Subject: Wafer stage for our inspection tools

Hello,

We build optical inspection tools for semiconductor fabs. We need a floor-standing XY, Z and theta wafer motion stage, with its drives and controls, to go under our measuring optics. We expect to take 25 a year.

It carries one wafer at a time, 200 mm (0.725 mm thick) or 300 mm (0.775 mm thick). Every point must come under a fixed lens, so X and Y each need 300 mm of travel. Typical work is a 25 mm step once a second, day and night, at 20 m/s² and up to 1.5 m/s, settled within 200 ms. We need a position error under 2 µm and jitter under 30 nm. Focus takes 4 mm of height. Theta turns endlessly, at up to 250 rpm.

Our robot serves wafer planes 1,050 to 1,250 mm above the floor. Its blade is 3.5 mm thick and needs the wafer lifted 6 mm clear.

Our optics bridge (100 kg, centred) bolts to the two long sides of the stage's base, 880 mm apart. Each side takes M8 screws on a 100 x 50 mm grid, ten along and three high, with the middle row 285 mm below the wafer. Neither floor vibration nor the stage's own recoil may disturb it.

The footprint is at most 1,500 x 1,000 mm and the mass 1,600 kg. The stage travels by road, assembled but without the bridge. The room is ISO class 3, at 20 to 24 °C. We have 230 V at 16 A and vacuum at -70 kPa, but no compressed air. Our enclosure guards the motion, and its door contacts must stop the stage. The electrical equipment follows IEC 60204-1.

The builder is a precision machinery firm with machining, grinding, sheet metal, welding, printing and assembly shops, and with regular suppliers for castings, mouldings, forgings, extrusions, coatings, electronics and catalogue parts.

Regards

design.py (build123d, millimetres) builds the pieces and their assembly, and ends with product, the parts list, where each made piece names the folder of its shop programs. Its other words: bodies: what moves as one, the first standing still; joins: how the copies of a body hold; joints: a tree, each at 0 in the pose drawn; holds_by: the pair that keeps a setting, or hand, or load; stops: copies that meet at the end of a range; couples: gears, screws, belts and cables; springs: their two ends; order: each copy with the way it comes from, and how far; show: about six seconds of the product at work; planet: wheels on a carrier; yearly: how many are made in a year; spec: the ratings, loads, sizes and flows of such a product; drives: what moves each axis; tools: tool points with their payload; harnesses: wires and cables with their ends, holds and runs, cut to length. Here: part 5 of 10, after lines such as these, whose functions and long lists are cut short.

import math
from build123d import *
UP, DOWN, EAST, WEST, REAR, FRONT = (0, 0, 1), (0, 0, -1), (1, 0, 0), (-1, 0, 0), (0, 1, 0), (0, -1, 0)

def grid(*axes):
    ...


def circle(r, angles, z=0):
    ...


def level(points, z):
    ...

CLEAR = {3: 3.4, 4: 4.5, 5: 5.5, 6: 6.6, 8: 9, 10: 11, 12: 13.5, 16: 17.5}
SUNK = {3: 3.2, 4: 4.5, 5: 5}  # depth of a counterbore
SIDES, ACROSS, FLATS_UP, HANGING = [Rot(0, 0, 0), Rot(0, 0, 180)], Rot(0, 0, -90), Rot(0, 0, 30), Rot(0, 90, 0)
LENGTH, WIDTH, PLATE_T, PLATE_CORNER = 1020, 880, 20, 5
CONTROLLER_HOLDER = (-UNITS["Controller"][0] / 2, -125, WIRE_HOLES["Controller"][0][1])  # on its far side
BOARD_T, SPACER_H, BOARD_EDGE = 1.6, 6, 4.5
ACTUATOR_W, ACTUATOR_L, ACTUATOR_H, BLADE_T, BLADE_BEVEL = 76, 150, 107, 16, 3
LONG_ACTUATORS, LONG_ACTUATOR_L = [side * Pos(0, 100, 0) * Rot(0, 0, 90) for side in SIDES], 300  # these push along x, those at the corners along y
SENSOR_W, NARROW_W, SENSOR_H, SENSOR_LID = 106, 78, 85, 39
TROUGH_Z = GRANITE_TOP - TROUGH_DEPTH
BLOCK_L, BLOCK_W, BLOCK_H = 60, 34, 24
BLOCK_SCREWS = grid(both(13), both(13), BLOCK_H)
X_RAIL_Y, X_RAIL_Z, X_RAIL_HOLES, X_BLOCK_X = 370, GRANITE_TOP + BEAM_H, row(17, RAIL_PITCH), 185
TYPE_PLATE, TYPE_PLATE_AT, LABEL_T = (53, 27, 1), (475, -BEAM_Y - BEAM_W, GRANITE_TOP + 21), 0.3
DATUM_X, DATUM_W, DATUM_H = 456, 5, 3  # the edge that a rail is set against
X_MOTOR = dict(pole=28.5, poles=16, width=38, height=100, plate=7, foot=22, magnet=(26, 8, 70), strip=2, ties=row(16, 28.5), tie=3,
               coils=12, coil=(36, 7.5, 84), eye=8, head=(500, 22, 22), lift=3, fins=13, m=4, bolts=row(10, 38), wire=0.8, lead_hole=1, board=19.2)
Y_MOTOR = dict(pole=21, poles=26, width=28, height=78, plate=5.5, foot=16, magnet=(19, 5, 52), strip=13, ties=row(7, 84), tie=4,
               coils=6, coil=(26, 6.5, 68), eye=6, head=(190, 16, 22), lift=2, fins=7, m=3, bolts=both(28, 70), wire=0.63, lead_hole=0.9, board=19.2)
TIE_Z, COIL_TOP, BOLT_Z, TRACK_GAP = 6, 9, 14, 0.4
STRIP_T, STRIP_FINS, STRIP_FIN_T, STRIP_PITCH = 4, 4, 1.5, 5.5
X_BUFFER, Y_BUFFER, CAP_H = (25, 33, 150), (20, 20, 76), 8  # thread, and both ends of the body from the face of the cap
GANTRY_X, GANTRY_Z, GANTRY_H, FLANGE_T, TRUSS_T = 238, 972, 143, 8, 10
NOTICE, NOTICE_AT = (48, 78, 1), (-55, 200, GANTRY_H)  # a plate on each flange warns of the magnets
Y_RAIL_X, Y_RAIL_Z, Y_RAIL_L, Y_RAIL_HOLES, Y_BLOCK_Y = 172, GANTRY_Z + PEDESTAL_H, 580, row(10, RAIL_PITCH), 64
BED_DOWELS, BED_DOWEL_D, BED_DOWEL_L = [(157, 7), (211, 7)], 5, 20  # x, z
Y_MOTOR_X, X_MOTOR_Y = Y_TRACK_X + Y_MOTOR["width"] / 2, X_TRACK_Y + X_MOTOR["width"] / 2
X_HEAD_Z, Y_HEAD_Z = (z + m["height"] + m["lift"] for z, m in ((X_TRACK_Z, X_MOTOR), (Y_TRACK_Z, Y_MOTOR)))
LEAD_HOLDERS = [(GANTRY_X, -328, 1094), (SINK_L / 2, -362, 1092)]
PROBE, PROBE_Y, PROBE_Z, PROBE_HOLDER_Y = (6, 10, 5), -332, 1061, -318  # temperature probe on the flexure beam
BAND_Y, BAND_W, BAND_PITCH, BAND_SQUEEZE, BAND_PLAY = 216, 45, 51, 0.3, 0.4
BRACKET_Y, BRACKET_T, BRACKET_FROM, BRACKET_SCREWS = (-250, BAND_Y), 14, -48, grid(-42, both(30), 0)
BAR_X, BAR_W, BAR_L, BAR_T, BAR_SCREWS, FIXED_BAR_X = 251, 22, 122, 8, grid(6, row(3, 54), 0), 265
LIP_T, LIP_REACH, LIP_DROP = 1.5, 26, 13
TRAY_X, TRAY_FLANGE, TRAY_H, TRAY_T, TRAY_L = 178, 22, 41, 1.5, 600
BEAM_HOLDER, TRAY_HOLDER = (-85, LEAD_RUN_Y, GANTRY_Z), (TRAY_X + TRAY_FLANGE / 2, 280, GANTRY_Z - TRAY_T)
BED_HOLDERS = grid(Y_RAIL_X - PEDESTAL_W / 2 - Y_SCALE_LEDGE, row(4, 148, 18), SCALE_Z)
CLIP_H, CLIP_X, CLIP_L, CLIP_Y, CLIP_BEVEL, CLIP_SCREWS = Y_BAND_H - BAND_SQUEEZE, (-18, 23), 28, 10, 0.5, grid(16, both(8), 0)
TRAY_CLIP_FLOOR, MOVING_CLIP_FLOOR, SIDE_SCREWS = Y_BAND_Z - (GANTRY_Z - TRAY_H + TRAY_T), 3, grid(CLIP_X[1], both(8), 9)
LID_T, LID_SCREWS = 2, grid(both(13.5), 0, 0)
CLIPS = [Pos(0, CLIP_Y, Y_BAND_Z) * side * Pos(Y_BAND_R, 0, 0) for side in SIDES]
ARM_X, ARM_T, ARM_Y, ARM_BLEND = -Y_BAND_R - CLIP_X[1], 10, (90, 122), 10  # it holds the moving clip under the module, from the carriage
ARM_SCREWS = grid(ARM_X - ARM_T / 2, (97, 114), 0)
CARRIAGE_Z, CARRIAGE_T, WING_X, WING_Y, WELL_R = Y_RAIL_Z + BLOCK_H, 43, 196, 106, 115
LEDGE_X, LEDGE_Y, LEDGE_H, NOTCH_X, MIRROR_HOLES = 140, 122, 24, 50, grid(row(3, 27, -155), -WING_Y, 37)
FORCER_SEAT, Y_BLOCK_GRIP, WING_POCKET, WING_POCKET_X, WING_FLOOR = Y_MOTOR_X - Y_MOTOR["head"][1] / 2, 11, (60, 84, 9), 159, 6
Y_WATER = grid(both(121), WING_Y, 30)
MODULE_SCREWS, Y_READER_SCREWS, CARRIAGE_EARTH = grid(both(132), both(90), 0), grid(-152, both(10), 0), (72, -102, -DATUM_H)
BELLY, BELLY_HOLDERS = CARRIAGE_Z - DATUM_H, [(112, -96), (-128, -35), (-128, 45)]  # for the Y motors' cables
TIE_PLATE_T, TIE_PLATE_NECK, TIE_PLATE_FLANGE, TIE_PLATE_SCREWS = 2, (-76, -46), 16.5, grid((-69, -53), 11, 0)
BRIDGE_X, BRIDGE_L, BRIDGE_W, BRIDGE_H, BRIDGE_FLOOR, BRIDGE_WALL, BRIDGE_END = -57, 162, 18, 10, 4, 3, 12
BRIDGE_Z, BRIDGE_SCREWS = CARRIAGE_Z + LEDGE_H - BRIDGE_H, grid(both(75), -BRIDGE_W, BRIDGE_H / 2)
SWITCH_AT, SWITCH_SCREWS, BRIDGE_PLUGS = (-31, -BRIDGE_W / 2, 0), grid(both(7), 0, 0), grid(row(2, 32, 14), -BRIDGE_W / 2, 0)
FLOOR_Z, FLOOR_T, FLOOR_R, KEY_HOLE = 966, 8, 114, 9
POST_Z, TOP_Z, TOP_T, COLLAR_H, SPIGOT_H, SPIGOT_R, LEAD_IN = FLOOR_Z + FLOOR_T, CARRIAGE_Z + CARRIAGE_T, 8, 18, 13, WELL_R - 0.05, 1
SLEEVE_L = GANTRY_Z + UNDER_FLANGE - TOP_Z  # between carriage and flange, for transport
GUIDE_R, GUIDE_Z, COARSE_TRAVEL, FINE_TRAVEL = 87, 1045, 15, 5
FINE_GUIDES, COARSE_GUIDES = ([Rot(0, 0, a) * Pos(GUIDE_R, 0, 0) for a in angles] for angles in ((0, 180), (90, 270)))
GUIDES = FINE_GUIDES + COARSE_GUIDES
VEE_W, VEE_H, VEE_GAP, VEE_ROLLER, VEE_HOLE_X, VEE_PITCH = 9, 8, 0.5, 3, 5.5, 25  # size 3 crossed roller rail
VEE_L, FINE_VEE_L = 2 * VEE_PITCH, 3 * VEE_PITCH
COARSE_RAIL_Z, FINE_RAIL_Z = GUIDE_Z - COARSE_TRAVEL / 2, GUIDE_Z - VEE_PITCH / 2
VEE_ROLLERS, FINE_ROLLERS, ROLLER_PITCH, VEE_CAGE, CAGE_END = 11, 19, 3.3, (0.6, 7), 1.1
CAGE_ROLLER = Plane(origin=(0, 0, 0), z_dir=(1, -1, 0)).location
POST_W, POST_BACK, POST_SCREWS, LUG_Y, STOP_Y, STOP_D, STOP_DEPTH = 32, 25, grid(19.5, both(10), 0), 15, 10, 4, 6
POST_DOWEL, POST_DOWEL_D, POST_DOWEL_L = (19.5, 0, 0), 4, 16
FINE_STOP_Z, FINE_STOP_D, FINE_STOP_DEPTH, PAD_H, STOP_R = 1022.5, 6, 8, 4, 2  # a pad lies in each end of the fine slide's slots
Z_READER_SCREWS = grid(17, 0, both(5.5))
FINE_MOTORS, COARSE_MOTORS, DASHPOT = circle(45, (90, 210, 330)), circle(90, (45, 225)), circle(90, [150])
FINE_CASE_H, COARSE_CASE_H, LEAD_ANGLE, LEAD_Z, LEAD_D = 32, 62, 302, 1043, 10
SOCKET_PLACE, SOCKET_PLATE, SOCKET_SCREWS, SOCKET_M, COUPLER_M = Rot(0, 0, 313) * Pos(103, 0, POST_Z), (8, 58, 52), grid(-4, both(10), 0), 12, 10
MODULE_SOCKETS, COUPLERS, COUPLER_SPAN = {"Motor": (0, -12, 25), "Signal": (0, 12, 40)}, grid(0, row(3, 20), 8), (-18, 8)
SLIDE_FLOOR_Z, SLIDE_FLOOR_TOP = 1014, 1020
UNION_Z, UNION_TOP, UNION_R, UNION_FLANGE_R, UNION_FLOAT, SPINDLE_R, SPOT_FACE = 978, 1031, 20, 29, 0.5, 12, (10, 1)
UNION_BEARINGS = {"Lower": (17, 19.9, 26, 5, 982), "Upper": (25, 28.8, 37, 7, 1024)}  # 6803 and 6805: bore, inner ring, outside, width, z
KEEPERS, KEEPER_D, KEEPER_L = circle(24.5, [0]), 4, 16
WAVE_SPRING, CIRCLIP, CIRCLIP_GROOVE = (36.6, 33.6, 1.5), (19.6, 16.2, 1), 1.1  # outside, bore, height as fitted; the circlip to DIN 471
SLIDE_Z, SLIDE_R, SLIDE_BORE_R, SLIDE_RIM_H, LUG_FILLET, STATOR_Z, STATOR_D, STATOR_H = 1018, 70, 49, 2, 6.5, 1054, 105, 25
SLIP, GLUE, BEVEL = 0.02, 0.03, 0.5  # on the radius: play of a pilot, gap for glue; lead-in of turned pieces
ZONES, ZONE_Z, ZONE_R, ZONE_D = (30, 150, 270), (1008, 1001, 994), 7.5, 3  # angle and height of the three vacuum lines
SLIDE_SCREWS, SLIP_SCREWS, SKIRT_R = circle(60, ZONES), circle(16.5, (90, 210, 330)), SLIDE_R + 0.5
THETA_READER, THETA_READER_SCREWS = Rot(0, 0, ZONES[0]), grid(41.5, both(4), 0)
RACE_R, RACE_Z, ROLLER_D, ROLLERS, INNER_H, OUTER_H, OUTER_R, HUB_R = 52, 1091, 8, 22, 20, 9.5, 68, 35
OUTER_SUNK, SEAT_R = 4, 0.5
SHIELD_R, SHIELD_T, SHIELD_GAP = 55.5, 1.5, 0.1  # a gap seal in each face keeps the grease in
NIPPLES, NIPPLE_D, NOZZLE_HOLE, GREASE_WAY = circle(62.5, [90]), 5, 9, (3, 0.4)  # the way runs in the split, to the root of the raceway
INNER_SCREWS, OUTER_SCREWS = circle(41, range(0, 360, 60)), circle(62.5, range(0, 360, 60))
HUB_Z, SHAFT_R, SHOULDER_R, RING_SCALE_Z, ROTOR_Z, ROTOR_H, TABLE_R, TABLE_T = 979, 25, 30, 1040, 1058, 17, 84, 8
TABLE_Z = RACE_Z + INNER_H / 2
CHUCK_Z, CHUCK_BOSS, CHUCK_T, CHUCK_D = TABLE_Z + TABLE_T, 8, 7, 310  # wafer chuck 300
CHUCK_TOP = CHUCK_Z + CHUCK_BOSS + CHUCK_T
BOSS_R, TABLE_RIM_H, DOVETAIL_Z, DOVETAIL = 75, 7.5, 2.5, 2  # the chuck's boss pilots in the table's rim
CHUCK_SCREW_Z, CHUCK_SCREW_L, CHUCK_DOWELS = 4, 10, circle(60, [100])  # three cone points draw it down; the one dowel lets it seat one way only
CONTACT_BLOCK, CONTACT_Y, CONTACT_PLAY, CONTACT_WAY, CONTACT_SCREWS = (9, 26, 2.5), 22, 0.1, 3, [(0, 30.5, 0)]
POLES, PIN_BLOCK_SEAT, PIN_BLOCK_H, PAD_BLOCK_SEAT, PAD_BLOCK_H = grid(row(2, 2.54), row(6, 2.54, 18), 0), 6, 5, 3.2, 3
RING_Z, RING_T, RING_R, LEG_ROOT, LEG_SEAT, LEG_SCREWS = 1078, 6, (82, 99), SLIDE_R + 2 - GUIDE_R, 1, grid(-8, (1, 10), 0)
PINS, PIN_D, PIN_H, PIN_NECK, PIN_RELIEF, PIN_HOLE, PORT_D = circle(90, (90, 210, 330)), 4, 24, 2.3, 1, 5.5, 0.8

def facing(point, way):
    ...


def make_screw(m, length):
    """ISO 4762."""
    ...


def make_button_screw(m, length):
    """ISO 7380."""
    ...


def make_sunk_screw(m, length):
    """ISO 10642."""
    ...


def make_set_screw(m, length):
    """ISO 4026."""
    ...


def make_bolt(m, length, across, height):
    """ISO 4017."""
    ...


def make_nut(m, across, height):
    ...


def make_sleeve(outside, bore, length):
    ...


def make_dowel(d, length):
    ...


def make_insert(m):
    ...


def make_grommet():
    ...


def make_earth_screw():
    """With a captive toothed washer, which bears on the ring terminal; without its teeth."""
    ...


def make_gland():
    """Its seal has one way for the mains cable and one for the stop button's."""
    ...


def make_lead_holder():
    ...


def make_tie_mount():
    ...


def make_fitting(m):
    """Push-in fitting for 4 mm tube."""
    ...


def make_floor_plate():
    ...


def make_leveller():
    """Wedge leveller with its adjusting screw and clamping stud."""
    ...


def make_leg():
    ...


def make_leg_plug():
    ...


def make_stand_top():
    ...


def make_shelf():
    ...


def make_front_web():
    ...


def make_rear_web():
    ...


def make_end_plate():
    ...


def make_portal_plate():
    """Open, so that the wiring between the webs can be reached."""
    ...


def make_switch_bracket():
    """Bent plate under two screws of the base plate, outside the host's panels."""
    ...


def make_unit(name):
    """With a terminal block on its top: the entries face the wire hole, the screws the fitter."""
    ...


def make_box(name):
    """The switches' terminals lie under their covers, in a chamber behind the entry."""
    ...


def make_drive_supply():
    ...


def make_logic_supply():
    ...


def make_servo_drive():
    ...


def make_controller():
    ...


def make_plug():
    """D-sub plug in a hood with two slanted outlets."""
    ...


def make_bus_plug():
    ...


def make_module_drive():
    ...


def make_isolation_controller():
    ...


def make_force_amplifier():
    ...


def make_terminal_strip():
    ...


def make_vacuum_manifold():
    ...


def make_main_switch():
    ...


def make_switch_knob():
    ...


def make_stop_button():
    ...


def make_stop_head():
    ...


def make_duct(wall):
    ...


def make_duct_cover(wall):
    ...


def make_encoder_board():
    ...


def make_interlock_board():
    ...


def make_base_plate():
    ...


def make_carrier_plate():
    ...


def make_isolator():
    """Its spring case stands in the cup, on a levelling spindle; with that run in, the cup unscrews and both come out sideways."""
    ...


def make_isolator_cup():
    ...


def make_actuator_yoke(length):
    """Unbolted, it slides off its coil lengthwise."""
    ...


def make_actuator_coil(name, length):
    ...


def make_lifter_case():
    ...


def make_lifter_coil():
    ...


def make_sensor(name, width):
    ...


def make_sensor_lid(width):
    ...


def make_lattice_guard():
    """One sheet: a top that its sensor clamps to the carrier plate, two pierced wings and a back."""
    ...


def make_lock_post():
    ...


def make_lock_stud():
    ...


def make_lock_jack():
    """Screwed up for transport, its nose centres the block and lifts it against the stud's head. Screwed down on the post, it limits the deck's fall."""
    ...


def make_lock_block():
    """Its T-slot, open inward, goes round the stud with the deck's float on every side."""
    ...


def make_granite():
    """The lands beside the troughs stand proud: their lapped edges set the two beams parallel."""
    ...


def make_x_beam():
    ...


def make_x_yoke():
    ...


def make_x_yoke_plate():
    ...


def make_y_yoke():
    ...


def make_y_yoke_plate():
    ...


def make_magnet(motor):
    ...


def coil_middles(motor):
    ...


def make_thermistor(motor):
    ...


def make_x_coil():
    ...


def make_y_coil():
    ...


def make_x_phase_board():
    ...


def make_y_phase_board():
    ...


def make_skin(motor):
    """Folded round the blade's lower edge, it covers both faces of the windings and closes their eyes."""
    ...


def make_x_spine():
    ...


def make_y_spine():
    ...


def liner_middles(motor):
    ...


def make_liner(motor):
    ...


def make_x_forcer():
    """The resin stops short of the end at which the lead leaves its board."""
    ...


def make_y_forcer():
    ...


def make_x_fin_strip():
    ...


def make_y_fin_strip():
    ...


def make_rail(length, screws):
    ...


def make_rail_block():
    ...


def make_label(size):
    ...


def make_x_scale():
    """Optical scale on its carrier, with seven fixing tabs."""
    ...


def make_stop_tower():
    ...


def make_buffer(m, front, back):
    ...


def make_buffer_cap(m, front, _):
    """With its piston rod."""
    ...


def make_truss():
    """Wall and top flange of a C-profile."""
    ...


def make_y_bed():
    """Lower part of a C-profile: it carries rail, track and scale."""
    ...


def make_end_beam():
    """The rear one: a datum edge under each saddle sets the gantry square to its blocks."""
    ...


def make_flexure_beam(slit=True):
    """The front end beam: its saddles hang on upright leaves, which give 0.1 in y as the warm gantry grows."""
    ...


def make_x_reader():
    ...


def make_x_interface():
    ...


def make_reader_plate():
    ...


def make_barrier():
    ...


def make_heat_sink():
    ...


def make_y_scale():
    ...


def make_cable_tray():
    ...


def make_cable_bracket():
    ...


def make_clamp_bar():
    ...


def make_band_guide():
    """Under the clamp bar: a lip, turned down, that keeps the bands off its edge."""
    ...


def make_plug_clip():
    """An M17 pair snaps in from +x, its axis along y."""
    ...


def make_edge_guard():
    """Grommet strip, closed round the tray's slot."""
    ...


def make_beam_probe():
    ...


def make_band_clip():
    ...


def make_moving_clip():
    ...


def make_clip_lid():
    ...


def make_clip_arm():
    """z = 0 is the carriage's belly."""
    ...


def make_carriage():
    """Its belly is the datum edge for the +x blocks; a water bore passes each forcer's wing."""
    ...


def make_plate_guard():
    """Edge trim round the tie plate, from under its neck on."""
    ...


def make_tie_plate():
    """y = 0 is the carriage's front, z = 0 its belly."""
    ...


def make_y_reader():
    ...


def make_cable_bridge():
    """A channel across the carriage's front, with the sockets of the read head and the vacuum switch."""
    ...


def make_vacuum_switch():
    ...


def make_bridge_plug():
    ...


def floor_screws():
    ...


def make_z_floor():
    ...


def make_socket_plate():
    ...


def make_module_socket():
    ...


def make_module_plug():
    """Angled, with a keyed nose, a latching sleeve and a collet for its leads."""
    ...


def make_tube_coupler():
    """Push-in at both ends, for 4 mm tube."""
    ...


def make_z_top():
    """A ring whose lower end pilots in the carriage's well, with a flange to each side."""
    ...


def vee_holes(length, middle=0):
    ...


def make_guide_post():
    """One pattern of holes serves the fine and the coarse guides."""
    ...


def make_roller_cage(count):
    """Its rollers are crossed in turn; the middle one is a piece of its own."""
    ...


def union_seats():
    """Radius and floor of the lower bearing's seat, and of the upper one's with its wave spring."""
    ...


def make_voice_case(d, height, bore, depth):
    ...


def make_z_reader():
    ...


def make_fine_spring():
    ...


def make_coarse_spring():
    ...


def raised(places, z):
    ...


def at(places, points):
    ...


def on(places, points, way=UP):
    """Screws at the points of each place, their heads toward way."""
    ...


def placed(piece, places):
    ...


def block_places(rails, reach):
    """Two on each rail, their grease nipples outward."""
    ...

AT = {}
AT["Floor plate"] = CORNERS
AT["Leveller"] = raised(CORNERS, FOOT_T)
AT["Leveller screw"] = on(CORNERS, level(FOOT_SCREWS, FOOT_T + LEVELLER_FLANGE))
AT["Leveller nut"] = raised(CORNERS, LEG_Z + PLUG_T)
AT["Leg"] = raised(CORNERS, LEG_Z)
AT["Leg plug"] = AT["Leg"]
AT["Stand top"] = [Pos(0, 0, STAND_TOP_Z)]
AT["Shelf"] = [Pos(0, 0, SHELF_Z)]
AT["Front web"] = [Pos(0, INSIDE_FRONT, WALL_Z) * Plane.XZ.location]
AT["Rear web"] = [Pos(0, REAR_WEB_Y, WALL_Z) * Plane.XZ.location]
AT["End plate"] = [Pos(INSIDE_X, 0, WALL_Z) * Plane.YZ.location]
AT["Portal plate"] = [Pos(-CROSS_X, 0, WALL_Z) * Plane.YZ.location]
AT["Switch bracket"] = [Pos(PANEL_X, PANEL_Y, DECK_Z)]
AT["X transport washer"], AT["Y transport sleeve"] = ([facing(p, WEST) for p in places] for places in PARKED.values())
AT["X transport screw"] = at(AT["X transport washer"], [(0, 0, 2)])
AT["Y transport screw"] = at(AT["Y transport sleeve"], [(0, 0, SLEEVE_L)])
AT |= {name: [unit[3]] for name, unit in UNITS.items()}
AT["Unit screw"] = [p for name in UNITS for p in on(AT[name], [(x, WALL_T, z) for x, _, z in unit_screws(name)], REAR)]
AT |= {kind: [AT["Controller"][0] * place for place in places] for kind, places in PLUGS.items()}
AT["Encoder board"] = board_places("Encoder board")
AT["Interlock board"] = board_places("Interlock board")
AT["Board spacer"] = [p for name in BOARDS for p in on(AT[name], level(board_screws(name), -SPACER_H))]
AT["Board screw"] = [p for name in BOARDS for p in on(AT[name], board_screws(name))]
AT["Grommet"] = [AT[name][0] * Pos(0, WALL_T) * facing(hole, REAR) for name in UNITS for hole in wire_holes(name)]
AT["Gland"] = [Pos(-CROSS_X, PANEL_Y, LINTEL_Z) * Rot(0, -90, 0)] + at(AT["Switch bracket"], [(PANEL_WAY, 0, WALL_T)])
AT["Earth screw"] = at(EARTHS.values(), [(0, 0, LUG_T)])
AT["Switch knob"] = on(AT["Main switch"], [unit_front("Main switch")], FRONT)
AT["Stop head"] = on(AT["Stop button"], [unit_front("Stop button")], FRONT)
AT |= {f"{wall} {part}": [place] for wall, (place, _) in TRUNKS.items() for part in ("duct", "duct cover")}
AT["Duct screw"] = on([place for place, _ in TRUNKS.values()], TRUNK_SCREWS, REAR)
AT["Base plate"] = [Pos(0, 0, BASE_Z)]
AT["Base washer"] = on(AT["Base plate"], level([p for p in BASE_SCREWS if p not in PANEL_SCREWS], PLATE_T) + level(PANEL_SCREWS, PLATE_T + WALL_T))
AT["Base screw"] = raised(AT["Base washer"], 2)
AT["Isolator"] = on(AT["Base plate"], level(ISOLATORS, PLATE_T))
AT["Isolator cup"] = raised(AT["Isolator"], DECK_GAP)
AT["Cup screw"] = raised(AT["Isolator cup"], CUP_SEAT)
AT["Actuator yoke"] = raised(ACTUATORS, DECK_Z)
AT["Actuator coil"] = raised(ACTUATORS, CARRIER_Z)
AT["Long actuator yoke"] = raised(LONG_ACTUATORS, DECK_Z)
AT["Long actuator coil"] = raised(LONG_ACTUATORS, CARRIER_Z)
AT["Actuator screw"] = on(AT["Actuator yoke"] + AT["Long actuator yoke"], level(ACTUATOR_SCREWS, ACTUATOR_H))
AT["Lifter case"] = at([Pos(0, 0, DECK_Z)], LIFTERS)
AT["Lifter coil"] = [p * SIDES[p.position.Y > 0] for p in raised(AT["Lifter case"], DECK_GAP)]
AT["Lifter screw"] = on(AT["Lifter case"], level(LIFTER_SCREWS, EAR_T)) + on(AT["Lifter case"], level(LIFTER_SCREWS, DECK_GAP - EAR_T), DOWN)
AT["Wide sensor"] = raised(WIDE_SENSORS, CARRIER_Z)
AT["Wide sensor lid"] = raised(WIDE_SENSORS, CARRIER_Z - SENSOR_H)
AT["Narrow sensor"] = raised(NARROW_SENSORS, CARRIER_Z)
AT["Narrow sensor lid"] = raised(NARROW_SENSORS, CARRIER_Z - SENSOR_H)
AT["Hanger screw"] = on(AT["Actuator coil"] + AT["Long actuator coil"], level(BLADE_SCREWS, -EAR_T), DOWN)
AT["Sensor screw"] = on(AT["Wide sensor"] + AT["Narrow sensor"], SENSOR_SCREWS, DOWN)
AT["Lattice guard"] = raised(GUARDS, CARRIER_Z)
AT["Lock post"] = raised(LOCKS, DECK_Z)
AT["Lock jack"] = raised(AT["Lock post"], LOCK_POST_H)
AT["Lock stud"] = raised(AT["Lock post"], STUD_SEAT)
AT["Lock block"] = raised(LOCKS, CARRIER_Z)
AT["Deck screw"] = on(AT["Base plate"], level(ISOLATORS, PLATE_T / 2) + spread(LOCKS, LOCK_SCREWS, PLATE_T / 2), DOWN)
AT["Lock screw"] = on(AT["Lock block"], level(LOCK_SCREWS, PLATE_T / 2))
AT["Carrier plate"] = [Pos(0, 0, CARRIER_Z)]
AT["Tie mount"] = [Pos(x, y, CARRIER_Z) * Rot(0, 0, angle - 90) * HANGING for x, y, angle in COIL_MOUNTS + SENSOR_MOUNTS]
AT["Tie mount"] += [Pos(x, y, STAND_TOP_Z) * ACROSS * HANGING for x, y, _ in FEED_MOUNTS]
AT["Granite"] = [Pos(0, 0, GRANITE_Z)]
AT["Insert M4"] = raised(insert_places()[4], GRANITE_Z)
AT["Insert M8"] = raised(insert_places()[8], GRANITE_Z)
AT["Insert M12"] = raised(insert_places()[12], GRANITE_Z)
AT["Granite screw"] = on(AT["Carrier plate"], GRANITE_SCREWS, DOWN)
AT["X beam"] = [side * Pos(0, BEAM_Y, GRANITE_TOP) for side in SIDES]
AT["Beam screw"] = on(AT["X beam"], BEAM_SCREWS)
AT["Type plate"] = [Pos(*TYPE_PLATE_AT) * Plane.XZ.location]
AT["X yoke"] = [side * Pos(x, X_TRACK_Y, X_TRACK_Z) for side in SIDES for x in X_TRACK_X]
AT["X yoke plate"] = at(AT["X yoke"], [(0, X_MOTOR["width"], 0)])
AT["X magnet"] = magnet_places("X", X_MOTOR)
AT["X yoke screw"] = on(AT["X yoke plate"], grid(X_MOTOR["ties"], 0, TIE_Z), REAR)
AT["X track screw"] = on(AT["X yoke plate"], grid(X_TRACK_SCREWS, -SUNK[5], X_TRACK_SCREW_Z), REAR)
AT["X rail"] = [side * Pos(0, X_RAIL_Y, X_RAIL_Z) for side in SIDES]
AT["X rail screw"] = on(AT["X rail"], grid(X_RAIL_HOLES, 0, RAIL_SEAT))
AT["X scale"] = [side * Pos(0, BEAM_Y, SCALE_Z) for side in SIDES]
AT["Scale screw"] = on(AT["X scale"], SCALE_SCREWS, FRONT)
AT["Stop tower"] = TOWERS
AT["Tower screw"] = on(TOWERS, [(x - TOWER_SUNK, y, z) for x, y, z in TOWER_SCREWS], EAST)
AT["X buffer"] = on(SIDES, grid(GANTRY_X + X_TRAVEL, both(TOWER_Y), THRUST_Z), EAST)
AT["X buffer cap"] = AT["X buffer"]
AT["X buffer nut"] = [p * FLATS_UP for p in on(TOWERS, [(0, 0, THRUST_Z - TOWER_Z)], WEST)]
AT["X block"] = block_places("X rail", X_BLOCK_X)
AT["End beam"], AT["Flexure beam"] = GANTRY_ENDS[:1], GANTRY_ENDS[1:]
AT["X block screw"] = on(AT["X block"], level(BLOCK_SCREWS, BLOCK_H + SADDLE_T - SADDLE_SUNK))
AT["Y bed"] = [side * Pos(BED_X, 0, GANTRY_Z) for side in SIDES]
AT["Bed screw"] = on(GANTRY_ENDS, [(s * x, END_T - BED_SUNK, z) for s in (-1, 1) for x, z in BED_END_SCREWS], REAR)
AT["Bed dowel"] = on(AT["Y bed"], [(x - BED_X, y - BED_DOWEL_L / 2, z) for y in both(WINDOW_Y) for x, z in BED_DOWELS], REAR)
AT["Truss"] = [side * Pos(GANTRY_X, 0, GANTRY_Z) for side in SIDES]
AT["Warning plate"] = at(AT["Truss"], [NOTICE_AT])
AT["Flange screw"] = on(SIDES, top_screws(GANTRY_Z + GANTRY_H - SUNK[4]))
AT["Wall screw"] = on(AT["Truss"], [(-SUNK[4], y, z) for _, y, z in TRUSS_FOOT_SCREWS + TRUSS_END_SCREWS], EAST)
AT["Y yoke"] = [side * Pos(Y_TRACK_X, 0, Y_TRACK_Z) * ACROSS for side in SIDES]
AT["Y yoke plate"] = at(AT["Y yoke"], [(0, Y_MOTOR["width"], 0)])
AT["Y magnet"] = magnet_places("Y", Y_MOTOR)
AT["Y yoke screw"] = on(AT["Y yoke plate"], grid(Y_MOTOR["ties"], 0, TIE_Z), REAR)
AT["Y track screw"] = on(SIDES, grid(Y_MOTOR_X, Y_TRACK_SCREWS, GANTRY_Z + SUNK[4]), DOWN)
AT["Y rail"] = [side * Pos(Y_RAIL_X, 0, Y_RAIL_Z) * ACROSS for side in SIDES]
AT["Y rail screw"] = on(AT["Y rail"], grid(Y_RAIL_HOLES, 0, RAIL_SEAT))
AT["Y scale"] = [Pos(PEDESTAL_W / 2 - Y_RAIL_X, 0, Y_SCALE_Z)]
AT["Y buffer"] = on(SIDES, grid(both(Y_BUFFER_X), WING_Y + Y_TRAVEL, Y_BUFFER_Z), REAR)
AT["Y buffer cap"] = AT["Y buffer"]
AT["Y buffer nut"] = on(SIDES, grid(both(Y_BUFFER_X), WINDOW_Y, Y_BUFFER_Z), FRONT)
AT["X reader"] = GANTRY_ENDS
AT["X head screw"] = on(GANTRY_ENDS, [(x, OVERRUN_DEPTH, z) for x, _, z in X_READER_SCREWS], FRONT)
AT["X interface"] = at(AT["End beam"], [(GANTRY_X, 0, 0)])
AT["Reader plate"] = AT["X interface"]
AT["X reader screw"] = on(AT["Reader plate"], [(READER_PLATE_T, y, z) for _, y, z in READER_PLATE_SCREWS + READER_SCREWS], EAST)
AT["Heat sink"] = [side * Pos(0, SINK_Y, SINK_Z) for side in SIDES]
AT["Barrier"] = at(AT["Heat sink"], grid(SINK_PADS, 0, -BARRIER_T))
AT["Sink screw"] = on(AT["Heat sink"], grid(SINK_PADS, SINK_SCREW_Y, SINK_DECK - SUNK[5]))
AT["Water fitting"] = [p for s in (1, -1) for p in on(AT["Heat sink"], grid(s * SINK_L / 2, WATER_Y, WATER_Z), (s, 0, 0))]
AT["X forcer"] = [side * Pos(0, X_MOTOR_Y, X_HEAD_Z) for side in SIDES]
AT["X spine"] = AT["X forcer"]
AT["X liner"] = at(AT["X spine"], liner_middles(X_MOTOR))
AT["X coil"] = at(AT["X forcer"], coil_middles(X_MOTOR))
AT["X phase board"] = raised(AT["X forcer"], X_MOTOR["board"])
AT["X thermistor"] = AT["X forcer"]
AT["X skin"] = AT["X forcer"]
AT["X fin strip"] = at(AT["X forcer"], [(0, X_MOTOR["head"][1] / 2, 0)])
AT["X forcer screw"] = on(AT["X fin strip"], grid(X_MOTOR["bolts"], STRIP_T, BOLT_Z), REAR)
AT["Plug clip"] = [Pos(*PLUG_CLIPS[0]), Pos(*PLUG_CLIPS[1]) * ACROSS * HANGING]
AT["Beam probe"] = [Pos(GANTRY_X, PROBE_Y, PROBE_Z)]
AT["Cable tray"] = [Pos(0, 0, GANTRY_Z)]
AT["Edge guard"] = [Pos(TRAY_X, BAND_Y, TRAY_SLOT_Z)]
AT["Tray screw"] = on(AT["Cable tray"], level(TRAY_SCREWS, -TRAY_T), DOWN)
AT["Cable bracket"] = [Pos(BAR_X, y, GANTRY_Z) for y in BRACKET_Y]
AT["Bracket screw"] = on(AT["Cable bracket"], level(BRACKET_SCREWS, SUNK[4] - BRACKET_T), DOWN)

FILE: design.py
# Cable bands
AT["Clamp bar"] = [p * Rot(180, 0, 0) for p in raised(AT["Cable bracket"], -BRACKET_T)] + [Pos(FIXED_BAR_X, BAND_Y, TROUGH_Z)]
AT["Band guide"] = at(AT["Clamp bar"][:2], [(0, 0, BAR_T)])
AT["Bar screw"] = [p for bar, lip in zip(AT["Clamp bar"], (LIP_T, LIP_T, 0)) for p in on([bar], level(BAR_SCREWS, BAR_T + lip))]
HOLDERS = {  # each place's holders, and the copy that they are stuck to
    "front motor": (at(SIDES[:1], LEAD_HOLDERS), ["Flexure beam-1", "Heat sink-2"]), "rear motor": (at(SIDES[1:], LEAD_HOLDERS), ["End beam-1", "Heat sink-1"]),
    "probe": ([Pos(GANTRY_X, PROBE_HOLDER_Y, PROBE_Z)], ["Flexure beam-1"]), "beam": ([Pos(*BEAM_HOLDER) * ACROSS * HANGING], ["End beam-1"]),
    "tray": ([Pos(*TRAY_HOLDER) * HANGING], ["Cable tray-1"]),
    "bed": ([Pos(*p) * SIDES[1] for p in BED_HOLDERS], ["Y bed-1"] * len(BED_HOLDERS)),
    "belly": ([Pos(x, y, BELLY) * HANGING for x, y in BELLY_HOLDERS], ["Carriage-1"] * 3),
    "controller": ([AT["Controller"][0] * Pos(*CONTROLLER_HOLDER) * SIDES[1]], ["Controller-1"]),
}
AT["Lead holder"] = [place for places, _ in HOLDERS.values() for place in places]
AT["Band clip"], AT["Moving clip"] = CLIPS[:1], CLIPS[1:]
AT["Clip lid"] = raised(CLIPS, CLIP_H)
AT["Lid screw"] = on(AT["Clip lid"], level(LID_SCREWS, LID_T))
AT["Tray clip screw"] = on(AT["Band clip"], level(CLIP_SCREWS, -TRAY_CLIP_FLOOR - TRAY_T), DOWN)

# Y carriage
AT["Y block"] = block_places("Y rail", Y_BLOCK_Y)
AT["Carriage"] = [Pos(0, 0, CARRIAGE_Z)]
AT["Y block screw"] = on(AT["Y block"], level(BLOCK_SCREWS, BLOCK_H + Y_BLOCK_GRIP))
AT["Y forcer"] = [side * Pos(Y_MOTOR_X, 0, Y_HEAD_Z) * Rot(0, 0, 90) for side in SIDES]
AT["Y spine"] = AT["Y forcer"]
AT["Y liner"] = at(AT["Y spine"], liner_middles(Y_MOTOR))
AT["Y coil"] = at(AT["Y forcer"], coil_middles(Y_MOTOR))
AT["Y phase board"] = raised(AT["Y forcer"], Y_MOTOR["board"])
AT["Y thermistor"] = AT["Y forcer"]
AT["Y skin"] = AT["Y forcer"]
AT["Y fin strip"] = [side * Pos(Y_MOTOR_X + Y_MOTOR["head"][1] / 2, 0, Y_HEAD_Z) * ACROSS for side in SIDES]
AT["Y forcer screw"] = on(AT["Y fin strip"], grid(Y_MOTOR["bolts"], STRIP_T, BOLT_Z), REAR)
AT["Carriage fitting"] = on(raised(SIDES, CARRIAGE_Z), Y_WATER, REAR)
AT["Y reader"] = AT["Carriage"]
AT["Y reader screw"] = on(AT["Carriage"], level(Y_READER_SCREWS, WING_FLOOR))
AT["Cable bridge"] = [Pos(BRIDGE_X, -LEDGE_Y, BRIDGE_Z)]
AT["Bridge screw"] = on(AT["Cable bridge"], [(x, y + SUNK[3], z) for x, y, z in BRIDGE_SCREWS], FRONT)
AT["Bridge plug"] = at(AT["Cable bridge"], BRIDGE_PLUGS)
AT["Vacuum switch"] = at(AT["Cable bridge"], [SWITCH_AT])
AT["Switch screw"] = on(AT["Vacuum switch"], level(SWITCH_SCREWS, BRIDGE_FLOOR))
AT["Clip arm"] = [Pos(ARM_X, 0, CARRIAGE_Z - DATUM_H)]
AT["Arm screw"] = on(AT["Carriage"], level(ARM_SCREWS, Y_BLOCK_GRIP))
AT["Moving clip screw"] = on(AT["Moving clip"], [(x + ARM_T, y, z) for x, y, z in SIDE_SCREWS], EAST)
AT["Tie plate"] = AT["Plate guard"] = [Pos(0, -LEDGE_Y, BELLY)]
AT["Tie plate screw"] = on(AT["Tie plate"], level(TIE_PLATE_SCREWS, -TIE_PLATE_T), DOWN)
AT["Z floor"] = [Pos(0, 0, FLOOR_Z)]
AT["Socket plate"] = [SOCKET_PLACE]
AT |= {f"{name} {part}": [SOCKET_PLACE * Pos(*point) * Rot(0, 90, 0)] for name, point in MODULE_SOCKETS.items() for part in ("socket", "plug")}
AT["Tube coupler"] = on(AT["Socket plate"], COUPLERS, EAST)
AT["Guide post"] = raised(GUIDES, POST_Z)
AT["Floor screw"] = on(AT["Z floor"], level(floor_screws(), SUNK[4]), DOWN)
AT["Post dowel"] = [p for z in (POST_Z, TOP_Z - SPIGOT_H) for p in at(FINE_GUIDES, level([POST_DOWEL], z - POST_DOWEL_L / 2))]
AT["Z top"] = [Pos(0, 0, TOP_Z)]
AT["Top screw"] = on(GUIDES, level(POST_SCREWS, TOP_Z + COLLAR_H - SUNK[4]))
AT["Module screw"] = on(AT["Z top"], level(MODULE_SCREWS, TOP_T - SUNK[5]))
AT["Stop pin"] = on(COARSE_GUIDES, [(POST_BACK, STOP_Y, GUIDE_Z)], WEST)
AT["Fine stop pin"] = on(FINE_GUIDES, [(POST_BACK, STOP_Y, FINE_STOP_Z)], WEST)
AT["Preload screw"] = on(FINE_GUIDES[:1], grid(POST_BACK, 0, vee_holes(FINE_VEE_L, FINE_RAIL_Z)), EAST) + on(COARSE_GUIDES[:1], grid(POST_BACK, 0, vee_holes(VEE_L, GUIDE_Z)), EAST)
AT["Z reader"] = at(GUIDES[::2], [(0, POST_W / 2, GUIDE_Z)])
AT["Z reader screw"] = on(AT["Z reader"], [(x, 10, z) for x, _, z in Z_READER_SCREWS], REAR)
AT["Fine motor case"] = at([Pos(0, 0, POST_Z)], FINE_MOTORS)
AT["Coarse motor case"] = at([Pos(0, 0, POST_Z)], COARSE_MOTORS)
AT["Dashpot case"] = at([Pos(0, 0, POST_Z)], DASHPOT)
AT["Fine spring"] = AT["Fine motor case"]
AT["Coarse spring"] = raised(AT["Coarse motor case"], COARSE_CASE_H)
AT["Fine cage"] = raised(FINE_GUIDES, FINE_RAIL_Z)
AT["Roller cage"] = raised(COARSE_GUIDES, GUIDE_Z - COARSE_TRAVEL / 4)
AT["Cage roller"] = [p * CAGE_ROLLER for p in AT["Fine cage"] + AT["Roller cage"]]

# Z rails: of each length two fixed, then two on the slide
AT["Fine rail"] = [p * side for side in SIDES for p in raised(FINE_GUIDES, FINE_RAIL_Z)]
AT["V rail"] = raised(COARSE_GUIDES, GUIDE_Z) + [p * SIDES[1] for p in raised(COARSE_GUIDES, COARSE_RAIL_Z)]
RAILS, FIXED_RAILS = {"Fine rail": FINE_VEE_L, "V rail": VEE_L}, (0, 1, 4, 5)
AT |= {f"{name} screw": on(AT[name], grid(VEE_HOLE_X, VEE_H / 2 - SUNK[3], vee_holes(length)), REAR) for name, length in RAILS.items()}
AT["End screw"] = [p * facing((VEE_W / 2 + VEE_GAP, 0, s * length / 2), (0, 0, s)) for name, length in RAILS.items() for p in AT[name] for s in (-1, 1)]
AT["Z scale"] = [FINE_GUIDES[0] * Pos(0, LUG_Y, GUIDE_Z), COARSE_GUIDES[0] * Pos(0, LUG_Y, COARSE_RAIL_Z)]

# Coarse Z
AT["Coarse slide"] = [Pos(0, 0, RING_Z)]
AT["Coarse leg"] = raised(COARSE_GUIDES, RING_Z)
AT["Leg screw"] = on(AT["Coarse leg"], level(LEG_SCREWS, RING_T - SUNK[3]))
AT["Coarse motor rod"] = at(AT["Coarse slide"], COARSE_MOTORS)
AT["Dashpot rod"] = at(AT["Coarse slide"], DASHPOT)
AT["Rod screw"] = raised(AT["Coarse motor rod"] + AT["Dashpot rod"], RING_T - SUNK[3])
AT["Lift pin"] = at(AT["Coarse slide"], level(PINS, RING_T))
AT["Pin tip"] = raised(AT["Lift pin"], PIN_H)

# Fine Z
AT["Fine slide"] = [Pos(0, 0, SLIDE_Z)]
AT["Stop pad"] = [guide * Pos(0, STOP_Y, FINE_STOP_Z + z) * Rot(a, 0, 0) for guide in FINE_GUIDES for z, a in ((FINE_STOP_D / 2, 0), (-FINE_STOP_D / 2 - FINE_TRAVEL, 180))]
AT["Slide floor"] = [Pos(0, 0, SLIDE_FLOOR_Z)]
AT["Slide screw"] = on(AT["Slide floor"], SLIDE_SCREWS, DOWN)
AT["Union"] = [Pos(0, 0, UNION_Z)]
AT["Union pin"] = at(AT["Slide floor"], KEEPERS)
AT["Wave spring"] = raised(AT["Union"], union_seats()[1][1])
AT |= {f"{name} bearing outer": [Pos(0, 0, sizes[-1])] for name, sizes in UNION_BEARINGS.items()}
AT["Fine motor coil"] = at(AT["Slide floor"], FINE_MOTORS)
AT["Coil screw"] = at([Pos(0, 0, SLIDE_FLOOR_TOP)], FINE_MOTORS)
AT["Vacuum fitting"] = [Rot(0, 0, angle) * facing((UNION_R - 1, 0, z), EAST) for angle, z in zip(ZONES, ZONE_Z)]
AT["Slip ring"] = AT["Union"]
AT["Slip ring screw"] = on(AT["Union"], level(SLIP_SCREWS, -2), DOWN)
AT["Lead bush"] = [Rot(0, 0, LEAD_ANGLE) * Pos(SLIDE_R - BEVEL, 0, LEAD_Z)]
AT["Theta stator"] = [Pos(0, 0, STATOR_Z)]
AT["Theta reader"] = [Pos(0, 0, SLIDE_FLOOR_TOP) * THETA_READER]
AT["Theta reader screw"] = on([THETA_READER], level(THETA_READER_SCREWS, SLIDE_FLOOR_Z), DOWN)
AT["Outer ring"] = [Pos(0, 0, RACE_Z) * Rot(a, 0, 0) for a in (180, 0)]
AT["Bearing shield"] = at(AT["Outer ring"], [(0, 0, OUTER_H - SHIELD_T)])
AT["Grease nipple"] = at(AT["Outer ring"][1:], level(NIPPLES, OUTER_H))
AT["Outer ring screw"] = on([Pos(0, 0, RACE_Z + OUTER_H - OUTER_SUNK)], OUTER_SCREWS)

# Theta
AT["Theta cage"] = [Pos(0, 0, RACE_Z)]
AT["Roller"] = [Rot(0, 0, 360 * k / ROLLERS) * facing((RACE_R, 0, RACE_Z), ((-1) ** k, 0, 1)) for k in range(ROLLERS)]
AT["Inner ring"] = [Pos(0, 0, RACE_Z)]
AT["Hub"] = [Pos(0, 0, HUB_Z)]
AT["Inner ring screw"] = on([Pos(0, 0, CHUCK_Z - SUNK[4])], INNER_SCREWS)
AT["Theta rotor"] = [Pos(0, 0, ROTOR_Z)]
AT["Ring scale"] = [Pos(0, 0, RING_SCALE_Z)]
AT |= {f"{name} bearing inner": AT[f"{name} bearing outer"] for name in UNION_BEARINGS}
AT["Circlip"] = raised(AT["Lower bearing inner"], -CIRCLIP[2])
AT["Slip ring rotor"] = [Pos(0, 0, UNION_Z - 11.95)]
AT["Chuck socket"] = [Pos(0, 0, CHUCK_Z - PIN_BLOCK_SEAT)]
AT["Zone seal"] = at([Pos(0, 0, CHUCK_Z - 0.575)], circle(ZONE_R, ZONES))
AT["Chuck dowel"] = at([Pos(0, 0, TABLE_Z)], CHUCK_DOWELS)
AT["Chuck"] = [Pos(0, 0, CHUCK_Z)]
AT["Chuck plug"] = [Pos(0, 0, CHUCK_Z + PAD_BLOCK_SEAT) * Rot(0, 180, 0)]
AT["Contact screw"] = on(AT["Chuck socket"], level(CONTACT_SCREWS, PIN_BLOCK_H)) + on(AT["Chuck plug"], level(CONTACT_SCREWS, PAD_BLOCK_H))
AT["Channel plug"] = [Rot(0, 0, angle) * facing((CHUCK_D / 2 - 0.1, 0, CHUCK_TOP - CHUCK_T / 2), WEST) for angle in ZONES]
AT["Chuck screw"] = [Rot(0, 0, angle) * facing((BOSS_R - SLIP + DOVETAIL_Z - CHUCK_SCREW_Z, 0, CHUCK_Z + CHUCK_SCREW_Z), EAST) for angle in ZONES]

if __name__ == "__main__":
    assembly = Compound(children=[
        *placed(make_floor_plate(), AT["Floor plate"]),  # Floor plate
        *placed(make_leveller(), AT["Leveller"]),  # Leveller

        *placed(make_button_screw(6, 16), AT["Leveller screw"]),  # Leveller screw
        *placed(make_nut(16, 24, 14.8), AT["Leveller nut"]),  # Leveller nut
        *placed(make_leg(), AT["Leg"]),  # Leg
        *placed(make_leg_plug(), AT["Leg plug"]),  # Leg plug
        *placed(make_stand_top(), AT["Stand top"]),  # Stand top
        *placed(make_shelf(), AT["Shelf"]),  # Shelf
        *placed(make_front_web(), AT["Front web"]),  # Front web
        *placed(make_rear_web(), AT["Rear web"]),  # Rear web
        *placed(make_end_plate(), AT["End plate"]),  # End plate
        *placed(make_portal_plate(), AT["Portal plate"]),  # Portal plate
        *placed(make_switch_bracket(), AT["Switch bracket"]),  # Switch bracket
        *placed(make_sleeve(24, 8.4, 2), AT["X transport washer"]),  # X transport washer
        *placed(make_bolt(8, 130, 13, 5.3), AT["X transport screw"]),  # X transport screw
        *placed(make_sleeve(12, CLEAR[4], SLEEVE_L), AT["Y transport sleeve"]),  # Y transport sleeve
        *placed(make_screw(4, 35), AT["Y transport screw"]),  # Y transport screw
        *placed(make_drive_supply(), AT["Drive supply"]),  # Drive supply
        *placed(make_logic_supply(), AT["Logic supply"]),  # Logic supply
        *placed(make_servo_drive(), AT["X drive"]),  # X drive
        *placed(make_servo_drive(), AT["Y drive"]),  # Y drive
        *placed(make_controller(), AT["Controller"]),  # Controller
        *placed(make_module_drive(), AT["Module drive"]),  # Module drive
        *placed(make_terminal_strip(), AT["Terminal strip"]),  # Terminal strip
        *placed(make_box("Mains box"), AT["Mains box"]),  # Mains box
        *placed(make_box("Mains filter"), AT["Mains filter"]),  # Mains filter
        *placed(make_box("Drive terminals"), AT["Drive terminals"]),  # Drive terminals
        *placed(make_box("Logic terminals"), AT["Logic terminals"]),  # Logic terminals
        *placed(make_isolation_controller(), AT["Isolation controller"]),  # Isolation controller
        *placed(make_force_amplifier(), AT["Force amplifier"]),  # Force amplifier
        *placed(make_vacuum_manifold(), AT["Vacuum manifold"]),  # Vacuum manifold
        *placed(make_main_switch(), AT["Main switch"]),  # Main switch
        *placed(make_switch_knob(), AT["Switch knob"]),  # Switch knob
        *placed(make_stop_button(), AT["Stop button"]),  # Stop button
        *placed(make_stop_head(), AT["Stop head"]),  # Stop head
        *placed(make_unit("Bus capacitor"), AT["Bus capacitor"]),  # Bus capacitor
        *placed(make_unit("Bus contactor"), AT["Bus contactor"]),  # Bus contactor
        *placed(make_unit("Isolation supply"), AT["Isolation supply"]),  # Isolation supply
        *placed(make_unit("Isolation store"), AT["Isolation store"]),  # Isolation store
        *placed(make_screw(4, 16), AT["Unit screw"]),  # Unit screw
        *placed(make_plug(), AT["Plug"]),  # Plug
        *placed(make_bus_plug(), AT["Bus plug"]),  # Bus plug
        *placed(make_encoder_board(), AT["Encoder board"]),  # Encoder board
        *placed(make_interlock_board(), AT["Interlock board"]),  # Interlock board
        *placed(make_sleeve(6, 3.2, SPACER_H), AT["Board spacer"]),  # Board spacer
        *placed(make_button_screw(3, 12), AT["Board screw"]),  # Board screw
        *placed(make_earth_screw(), AT["Earth screw"]),  # Earth screw
        *placed(make_gland(), AT["Gland"]),  # Gland
        *placed(make_grommet(), AT["Grommet"]),  # Grommet
        *placed(make_duct("Front"), AT["Front duct"]),  # Front duct
        *placed(make_duct_cover("Front"), AT["Front duct cover"]),  # Front duct cover
        *placed(make_duct("End"), AT["End duct"]),  # End duct
        *placed(make_duct_cover("End"), AT["End duct cover"]),  # End duct cover
        *placed(make_duct("Rear"), AT["Rear duct"]),  # Rear duct
        *placed(make_duct_cover("Rear"), AT["Rear duct cover"]),  # Rear duct cover
        *placed(make_button_screw(4, 8), AT["Duct screw"]),  # Duct screw
        *placed(make_base_plate(), AT["Base plate"]),  # Base plate
        *placed(make_sleeve(20, 10.5, 2), AT["Base washer"]),  # Base washer
        *placed(make_screw(10, 40), AT["Base screw"]),  # Base screw
        *placed(make_isolator(), AT["Isolator"]),  # Isolator
        *placed(make_isolator_cup(), AT["Isolator cup"]),  # Isolator cup
        *placed(make_screw(8, 20), AT["Cup screw"]),  # Cup screw
        *placed(make_actuator_yoke(ACTUATOR_L), AT["Actuator yoke"]),  # Actuator yoke
        *placed(make_actuator_coil("Actuator coil", ACTUATOR_L), AT["Actuator coil"]),  # Actuator coil
        *placed(make_actuator_yoke(LONG_ACTUATOR_L), AT["Long actuator yoke"]),  # Long actuator yoke
        *placed(make_actuator_coil("Long actuator coil", LONG_ACTUATOR_L), AT["Long actuator coil"]),  # Long actuator coil
        *placed(make_bolt(6, 120, 10, 4), AT["Actuator screw"]),  # Actuator screw
        *placed(make_lifter_case(), AT["Lifter case"]),  # Lifter case
        *placed(make_lifter_coil(), AT["Lifter coil"]),  # Lifter coil
        *placed(make_screw(6, 16), AT["Lifter screw"]),  # Lifter screw
        *placed(make_sensor("Wide sensor", SENSOR_W), AT["Wide sensor"]),  # Wide sensor
        *placed(make_sensor_lid(SENSOR_W), AT["Wide sensor lid"]),  # Wide sensor lid
        *placed(make_sensor("Narrow sensor", NARROW_W), AT["Narrow sensor"]),  # Narrow sensor
        *placed(make_sensor_lid(NARROW_W), AT["Narrow sensor lid"]),  # Narrow sensor lid
        *placed(make_screw(6, 16), AT["Hanger screw"]),  # Hanger screw
        *placed(make_screw(6, 120), AT["Sensor screw"]),  # Sensor screw
        *placed(make_lattice_guard(), AT["Lattice guard"]),  # Lattice guard
        *placed(make_lock_post(), AT["Lock post"]),  # Lock post
        *placed(make_lock_jack(), AT["Lock jack"]),  # Lock jack
        *placed(make_lock_stud(), AT["Lock stud"]),  # Lock stud
        *placed(make_lock_block(), AT["Lock block"]),  # Lock block
        *placed(make_screw(8, 20), AT["Deck screw"]),  # Deck screw
        *placed(make_screw(8, 20), AT["Lock screw"]),  # Lock screw
        *placed(make_carrier_plate(), AT["Carrier plate"]),  # Carrier plate
        *placed(make_tie_mount(), AT["Tie mount"]),  # Tie mount
        *placed(make_granite(), AT["Granite"]),  # Granite
        *placed(make_insert(4), AT["Insert M4"]),  # Insert M4
        *placed(make_insert(8), AT["Insert M8"]),  # Insert M8
        *placed(make_insert(12), AT["Insert M12"]),  # Insert M12
        *placed(make_screw(12, 45), AT["Granite screw"]),  # Granite screw
        *placed(make_x_beam(), AT["X beam"]),  # X beam
        *placed(make_screw(8, 50), AT["Beam screw"]),  # Beam screw
        *placed(make_label(TYPE_PLATE), AT["Type plate"]),  # Type plate
        *placed(make_x_yoke(), AT["X yoke"]),  # X yoke
        *placed(make_x_yoke_plate(), AT["X yoke plate"]),  # X yoke plate
        *placed(make_magnet(X_MOTOR), AT["X magnet"]),  # X magnet
        *placed(make_sunk_screw(3, 16), AT["X yoke screw"]),  # X yoke screw
        *placed(make_screw(5, 40), AT["X track screw"]),  # X track screw
        *placed(make_rail(LENGTH, X_RAIL_HOLES), AT["X rail"]),  # X rail
        *placed(make_screw(4, 16), AT["X rail screw"]),  # X rail screw
        *placed(make_x_scale(), AT["X scale"]),  # X scale
        *placed(make_button_screw(3, 6), AT["Scale screw"]),  # Scale screw
        *placed(make_stop_tower(), AT["Stop tower"]),  # Stop tower
        *placed(make_screw(8, 80), AT["Tower screw"]),  # Tower screw
        *placed(make_buffer(*X_BUFFER), AT["X buffer"]),  # X buffer
        *placed(make_buffer_cap(*X_BUFFER), AT["X buffer cap"]),  # X buffer cap
        *placed(make_nut(25, 32, 8), AT["X buffer nut"]),  # X buffer nut
        *placed(make_rail_block(), AT["X block"]),  # X block
        *placed(make_end_beam(), AT["End beam"]),  # End beam
        *placed(make_flexure_beam(), AT["Flexure beam"]),  # Flexure beam
        *placed(make_screw(4, 12), AT["X block screw"]),  # X block screw
        *placed(make_y_bed(), AT["Y bed"]),  # Y bed
        *placed(make_screw(5, 40), AT["Bed screw"]),  # Bed screw
        *placed(make_dowel(BED_DOWEL_D, BED_DOWEL_L), AT["Bed dowel"]),  # Bed dowel
        *placed(make_truss(), AT["Truss"]),  # Truss
        *placed(make_label(NOTICE), AT["Warning plate"]),  # Warning plate
        *placed(make_screw(4, 12), AT["Flange screw"]),  # Flange screw
        *placed(make_screw(4, 12), AT["Wall screw"]),  # Wall screw
        *placed(make_y_yoke(), AT["Y yoke"]),  # Y yoke
        *placed(make_y_yoke_plate(), AT["Y yoke plate"]),  # Y yoke plate
        *placed(make_magnet(Y_MOTOR), AT["Y magnet"]),  # Y magnet
        *placed(make_sunk_screw(4, 16), AT["Y yoke screw"]),  # Y yoke screw
        *placed(make_screw(4, 16), AT["Y track screw"]),  # Y track screw
        *placed(make_rail(Y_RAIL_L, Y_RAIL_HOLES), AT["Y rail"]),  # Y rail
        *placed(make_screw(4, 16), AT["Y rail screw"]),  # Y rail screw
        *placed(make_y_scale(), AT["Y scale"]),  # Y scale
        *placed(make_buffer(*Y_BUFFER), AT["Y buffer"]),  # Y buffer
        *placed(make_buffer_cap(*Y_BUFFER), AT["Y buffer cap"]),  # Y buffer cap
        *placed(make_nut(20, 24, 6), AT["Y buffer nut"]),  # Y buffer nut
        *placed(make_x_reader(), AT["X reader"]),  # X reader
        *placed(make_screw(3, 30), AT["X head screw"]),  # X head screw
        *placed(make_x_interface(), AT["X interface"]),  # X interface
        *placed(make_reader_plate(), AT["Reader plate"]),  # Reader plate
        *placed(make_sunk_screw(3, 8), AT["X reader screw"]),  # X reader screw
        *placed(make_heat_sink(), AT["Heat sink"]),  # Heat sink
        *placed(make_barrier(), AT["Barrier"]),  # Barrier
        *placed(make_screw(5, 40), AT["Sink screw"]),  # Sink screw
        *placed(make_fitting(6), AT["Water fitting"]),  # Water fitting
        *placed(make_x_forcer(), AT["X forcer"]),  # X forcer
        *placed(make_x_spine(), AT["X spine"]),  # X spine
        *placed(make_liner(X_MOTOR), AT["X liner"]),  # X liner
        *placed(make_x_coil(), AT["X coil"]),  # X coil
        *placed(make_x_phase_board(), AT["X phase board"]),  # X phase board
        *placed(make_thermistor(X_MOTOR), AT["X thermistor"]),  # X thermistor
        *placed(make_skin(X_MOTOR), AT["X skin"]),  # X skin
        *placed(make_x_fin_strip(), AT["X fin strip"]),  # X fin strip
        *placed(make_screw(4, 35), AT["X forcer screw"]),  # X forcer screw
        *placed(make_lead_holder(), AT["Lead holder"]),  # Lead holder
        *placed(make_plug_clip(), AT["Plug clip"]),  # Plug clip

        *placed(make_edge_guard(), AT["Edge guard"]),  # Edge guard
        *placed(make_beam_probe(), AT["Beam probe"]),  # Beam probe
        *placed(make_cable_tray(), AT["Cable tray"]),  # Cable tray
        *placed(make_screw(4, 8), AT["Tray screw"]),  # Tray screw
        *placed(make_cable_bracket(), AT["Cable bracket"]),  # Cable bracket
        *placed(make_screw(4, 16), AT["Bracket screw"]),  # Bracket screw
        *placed(make_clamp_bar(), AT["Clamp bar"]),  # Clamp bar
        *placed(make_band_guide(), AT["Band guide"]),  # Band guide
        *placed(make_screw(4, 16), AT["Bar screw"]),  # Bar screw
        *placed(make_band_clip(), AT["Band clip"]),  # Band clip
        *placed(make_moving_clip(), AT["Moving clip"]),  # Moving clip
        *placed(make_clip_lid(), AT["Clip lid"]),  # Clip lid
        *placed(make_sunk_screw(3, 8), AT["Lid screw"]),  # Lid screw
        *placed(make_button_screw(4, 10), AT["Tray clip screw"]),  # Tray clip screw
        *placed(make_rail_block(), AT["Y block"]),  # Y block
        *placed(make_carriage(), AT["Carriage"]),  # Carriage
        *placed(make_screw(4, 16), AT["Y block screw"]),  # Y block screw
        *placed(make_y_forcer(), AT["Y forcer"]),  # Y forcer
        *placed(make_y_spine(), AT["Y spine"]),  # Y spine
        *placed(make_liner(Y_MOTOR), AT["Y liner"]),  # Y liner
        *placed(make_y_coil(), AT["Y coil"]),  # Y coil
        *placed(make_y_phase_board(), AT["Y phase board"]),  # Y phase board
        *placed(make_thermistor(Y_MOTOR), AT["Y thermistor"]),  # Y thermistor
        *placed(make_skin(Y_MOTOR), AT["Y skin"]),  # Y skin
        *placed(make_y_fin_strip(), AT["Y fin strip"]),  # Y fin strip
        *placed(make_screw(3, 25), AT["Y forcer screw"]),  # Y forcer screw
        *placed(make_fitting(6), AT["Carriage fitting"]),  # Carriage fitting
        *placed(make_y_reader(), AT["Y reader"]),  # Y reader
        *placed(make_screw(3, 12), AT["Y reader screw"]),  # Y reader screw
        *placed(make_cable_bridge(), AT["Cable bridge"]),  # Cable bridge
        *placed(make_screw(3, 20), AT["Bridge screw"]),  # Bridge screw
        *placed(make_bridge_plug(), AT["Bridge plug"]),  # Bridge plug
        *placed(make_vacuum_switch(), AT["Vacuum switch"]),  # Vacuum switch
        *placed(make_screw(3, 10), AT["Switch screw"]),  # Switch screw
        *placed(make_clip_arm(), AT["Clip arm"]),  # Clip arm
        *placed(make_tie_plate(), AT["Tie plate"]),  # Tie plate
        *placed(make_plate_guard(), AT["Plate guard"]),  # Plate guard
        *placed(make_screw(4, 8), AT["Tie plate screw"]),  # Tie plate screw
        *placed(make_screw(4, 25), AT["Arm screw"]),  # Arm screw
        *placed(make_screw(4, 16), AT["Moving clip screw"]),  # Moving clip screw
        *placed(make_z_floor(), AT["Z floor"]),  # Z floor
        *placed(make_socket_plate(), AT["Socket plate"]),  # Socket plate
        *placed(make_module_socket(), AT["Motor socket"]),  # Motor socket
        *placed(make_module_plug(), AT["Motor plug"]),  # Motor plug
        *placed(make_module_socket(), AT["Signal socket"]),  # Signal socket
        *placed(make_module_plug(), AT["Signal plug"]),  # Signal plug
        *placed(make_tube_coupler(), AT["Tube coupler"]),  # Tube coupler
        *placed(make_guide_post(), AT["Guide post"]),  # Guide post
        *placed(make_screw(4, 10), AT["Floor screw"]),  # Floor screw
        *placed(make_dowel(POST_DOWEL_D, POST_DOWEL_L), AT["Post dowel"]),  # Post dowel
        *placed(make_z_top(), AT["Z top"]),  # Z top
        *placed(make_screw(4, 35), AT["Top screw"]),  # Top screw
        *placed(make_screw(5, 12), AT["Module screw"]),  # Module screw
        *placed(make_dowel(STOP_D, 30), AT["Stop pin"]),  # Stop pin
        *placed(make_dowel(FINE_STOP_D, 32), AT["Fine stop pin"]),  # Fine stop pin
        *placed(make_set_screw(4, 16), AT["Preload screw"]),  # Preload screw
        *placed(make_z_reader(), AT["Z reader"]),  # Z reader
        *placed(make_screw(3, 16), AT["Z reader screw"]),  # Z reader screw
        *placed(make_voice_case(40, FINE_CASE_H, 33, 22), AT["Fine motor case"]),  # Fine motor case
        *placed(make_voice_case(30, COARSE_CASE_H, 9, 42), AT["Coarse motor case"]),  # Coarse motor case
        *placed(make_voice_case(14, COARSE_CASE_H, 6, 42), AT["Dashpot case"]),  # Dashpot case
        *placed(make_fine_spring(), AT["Fine spring"]),  # Fine spring
        *placed(make_coarse_spring(), AT["Coarse spring"]),  # Coarse spring
        *placed(make_roller_cage(FINE_ROLLERS), AT["Fine cage"]),  # Fine cage
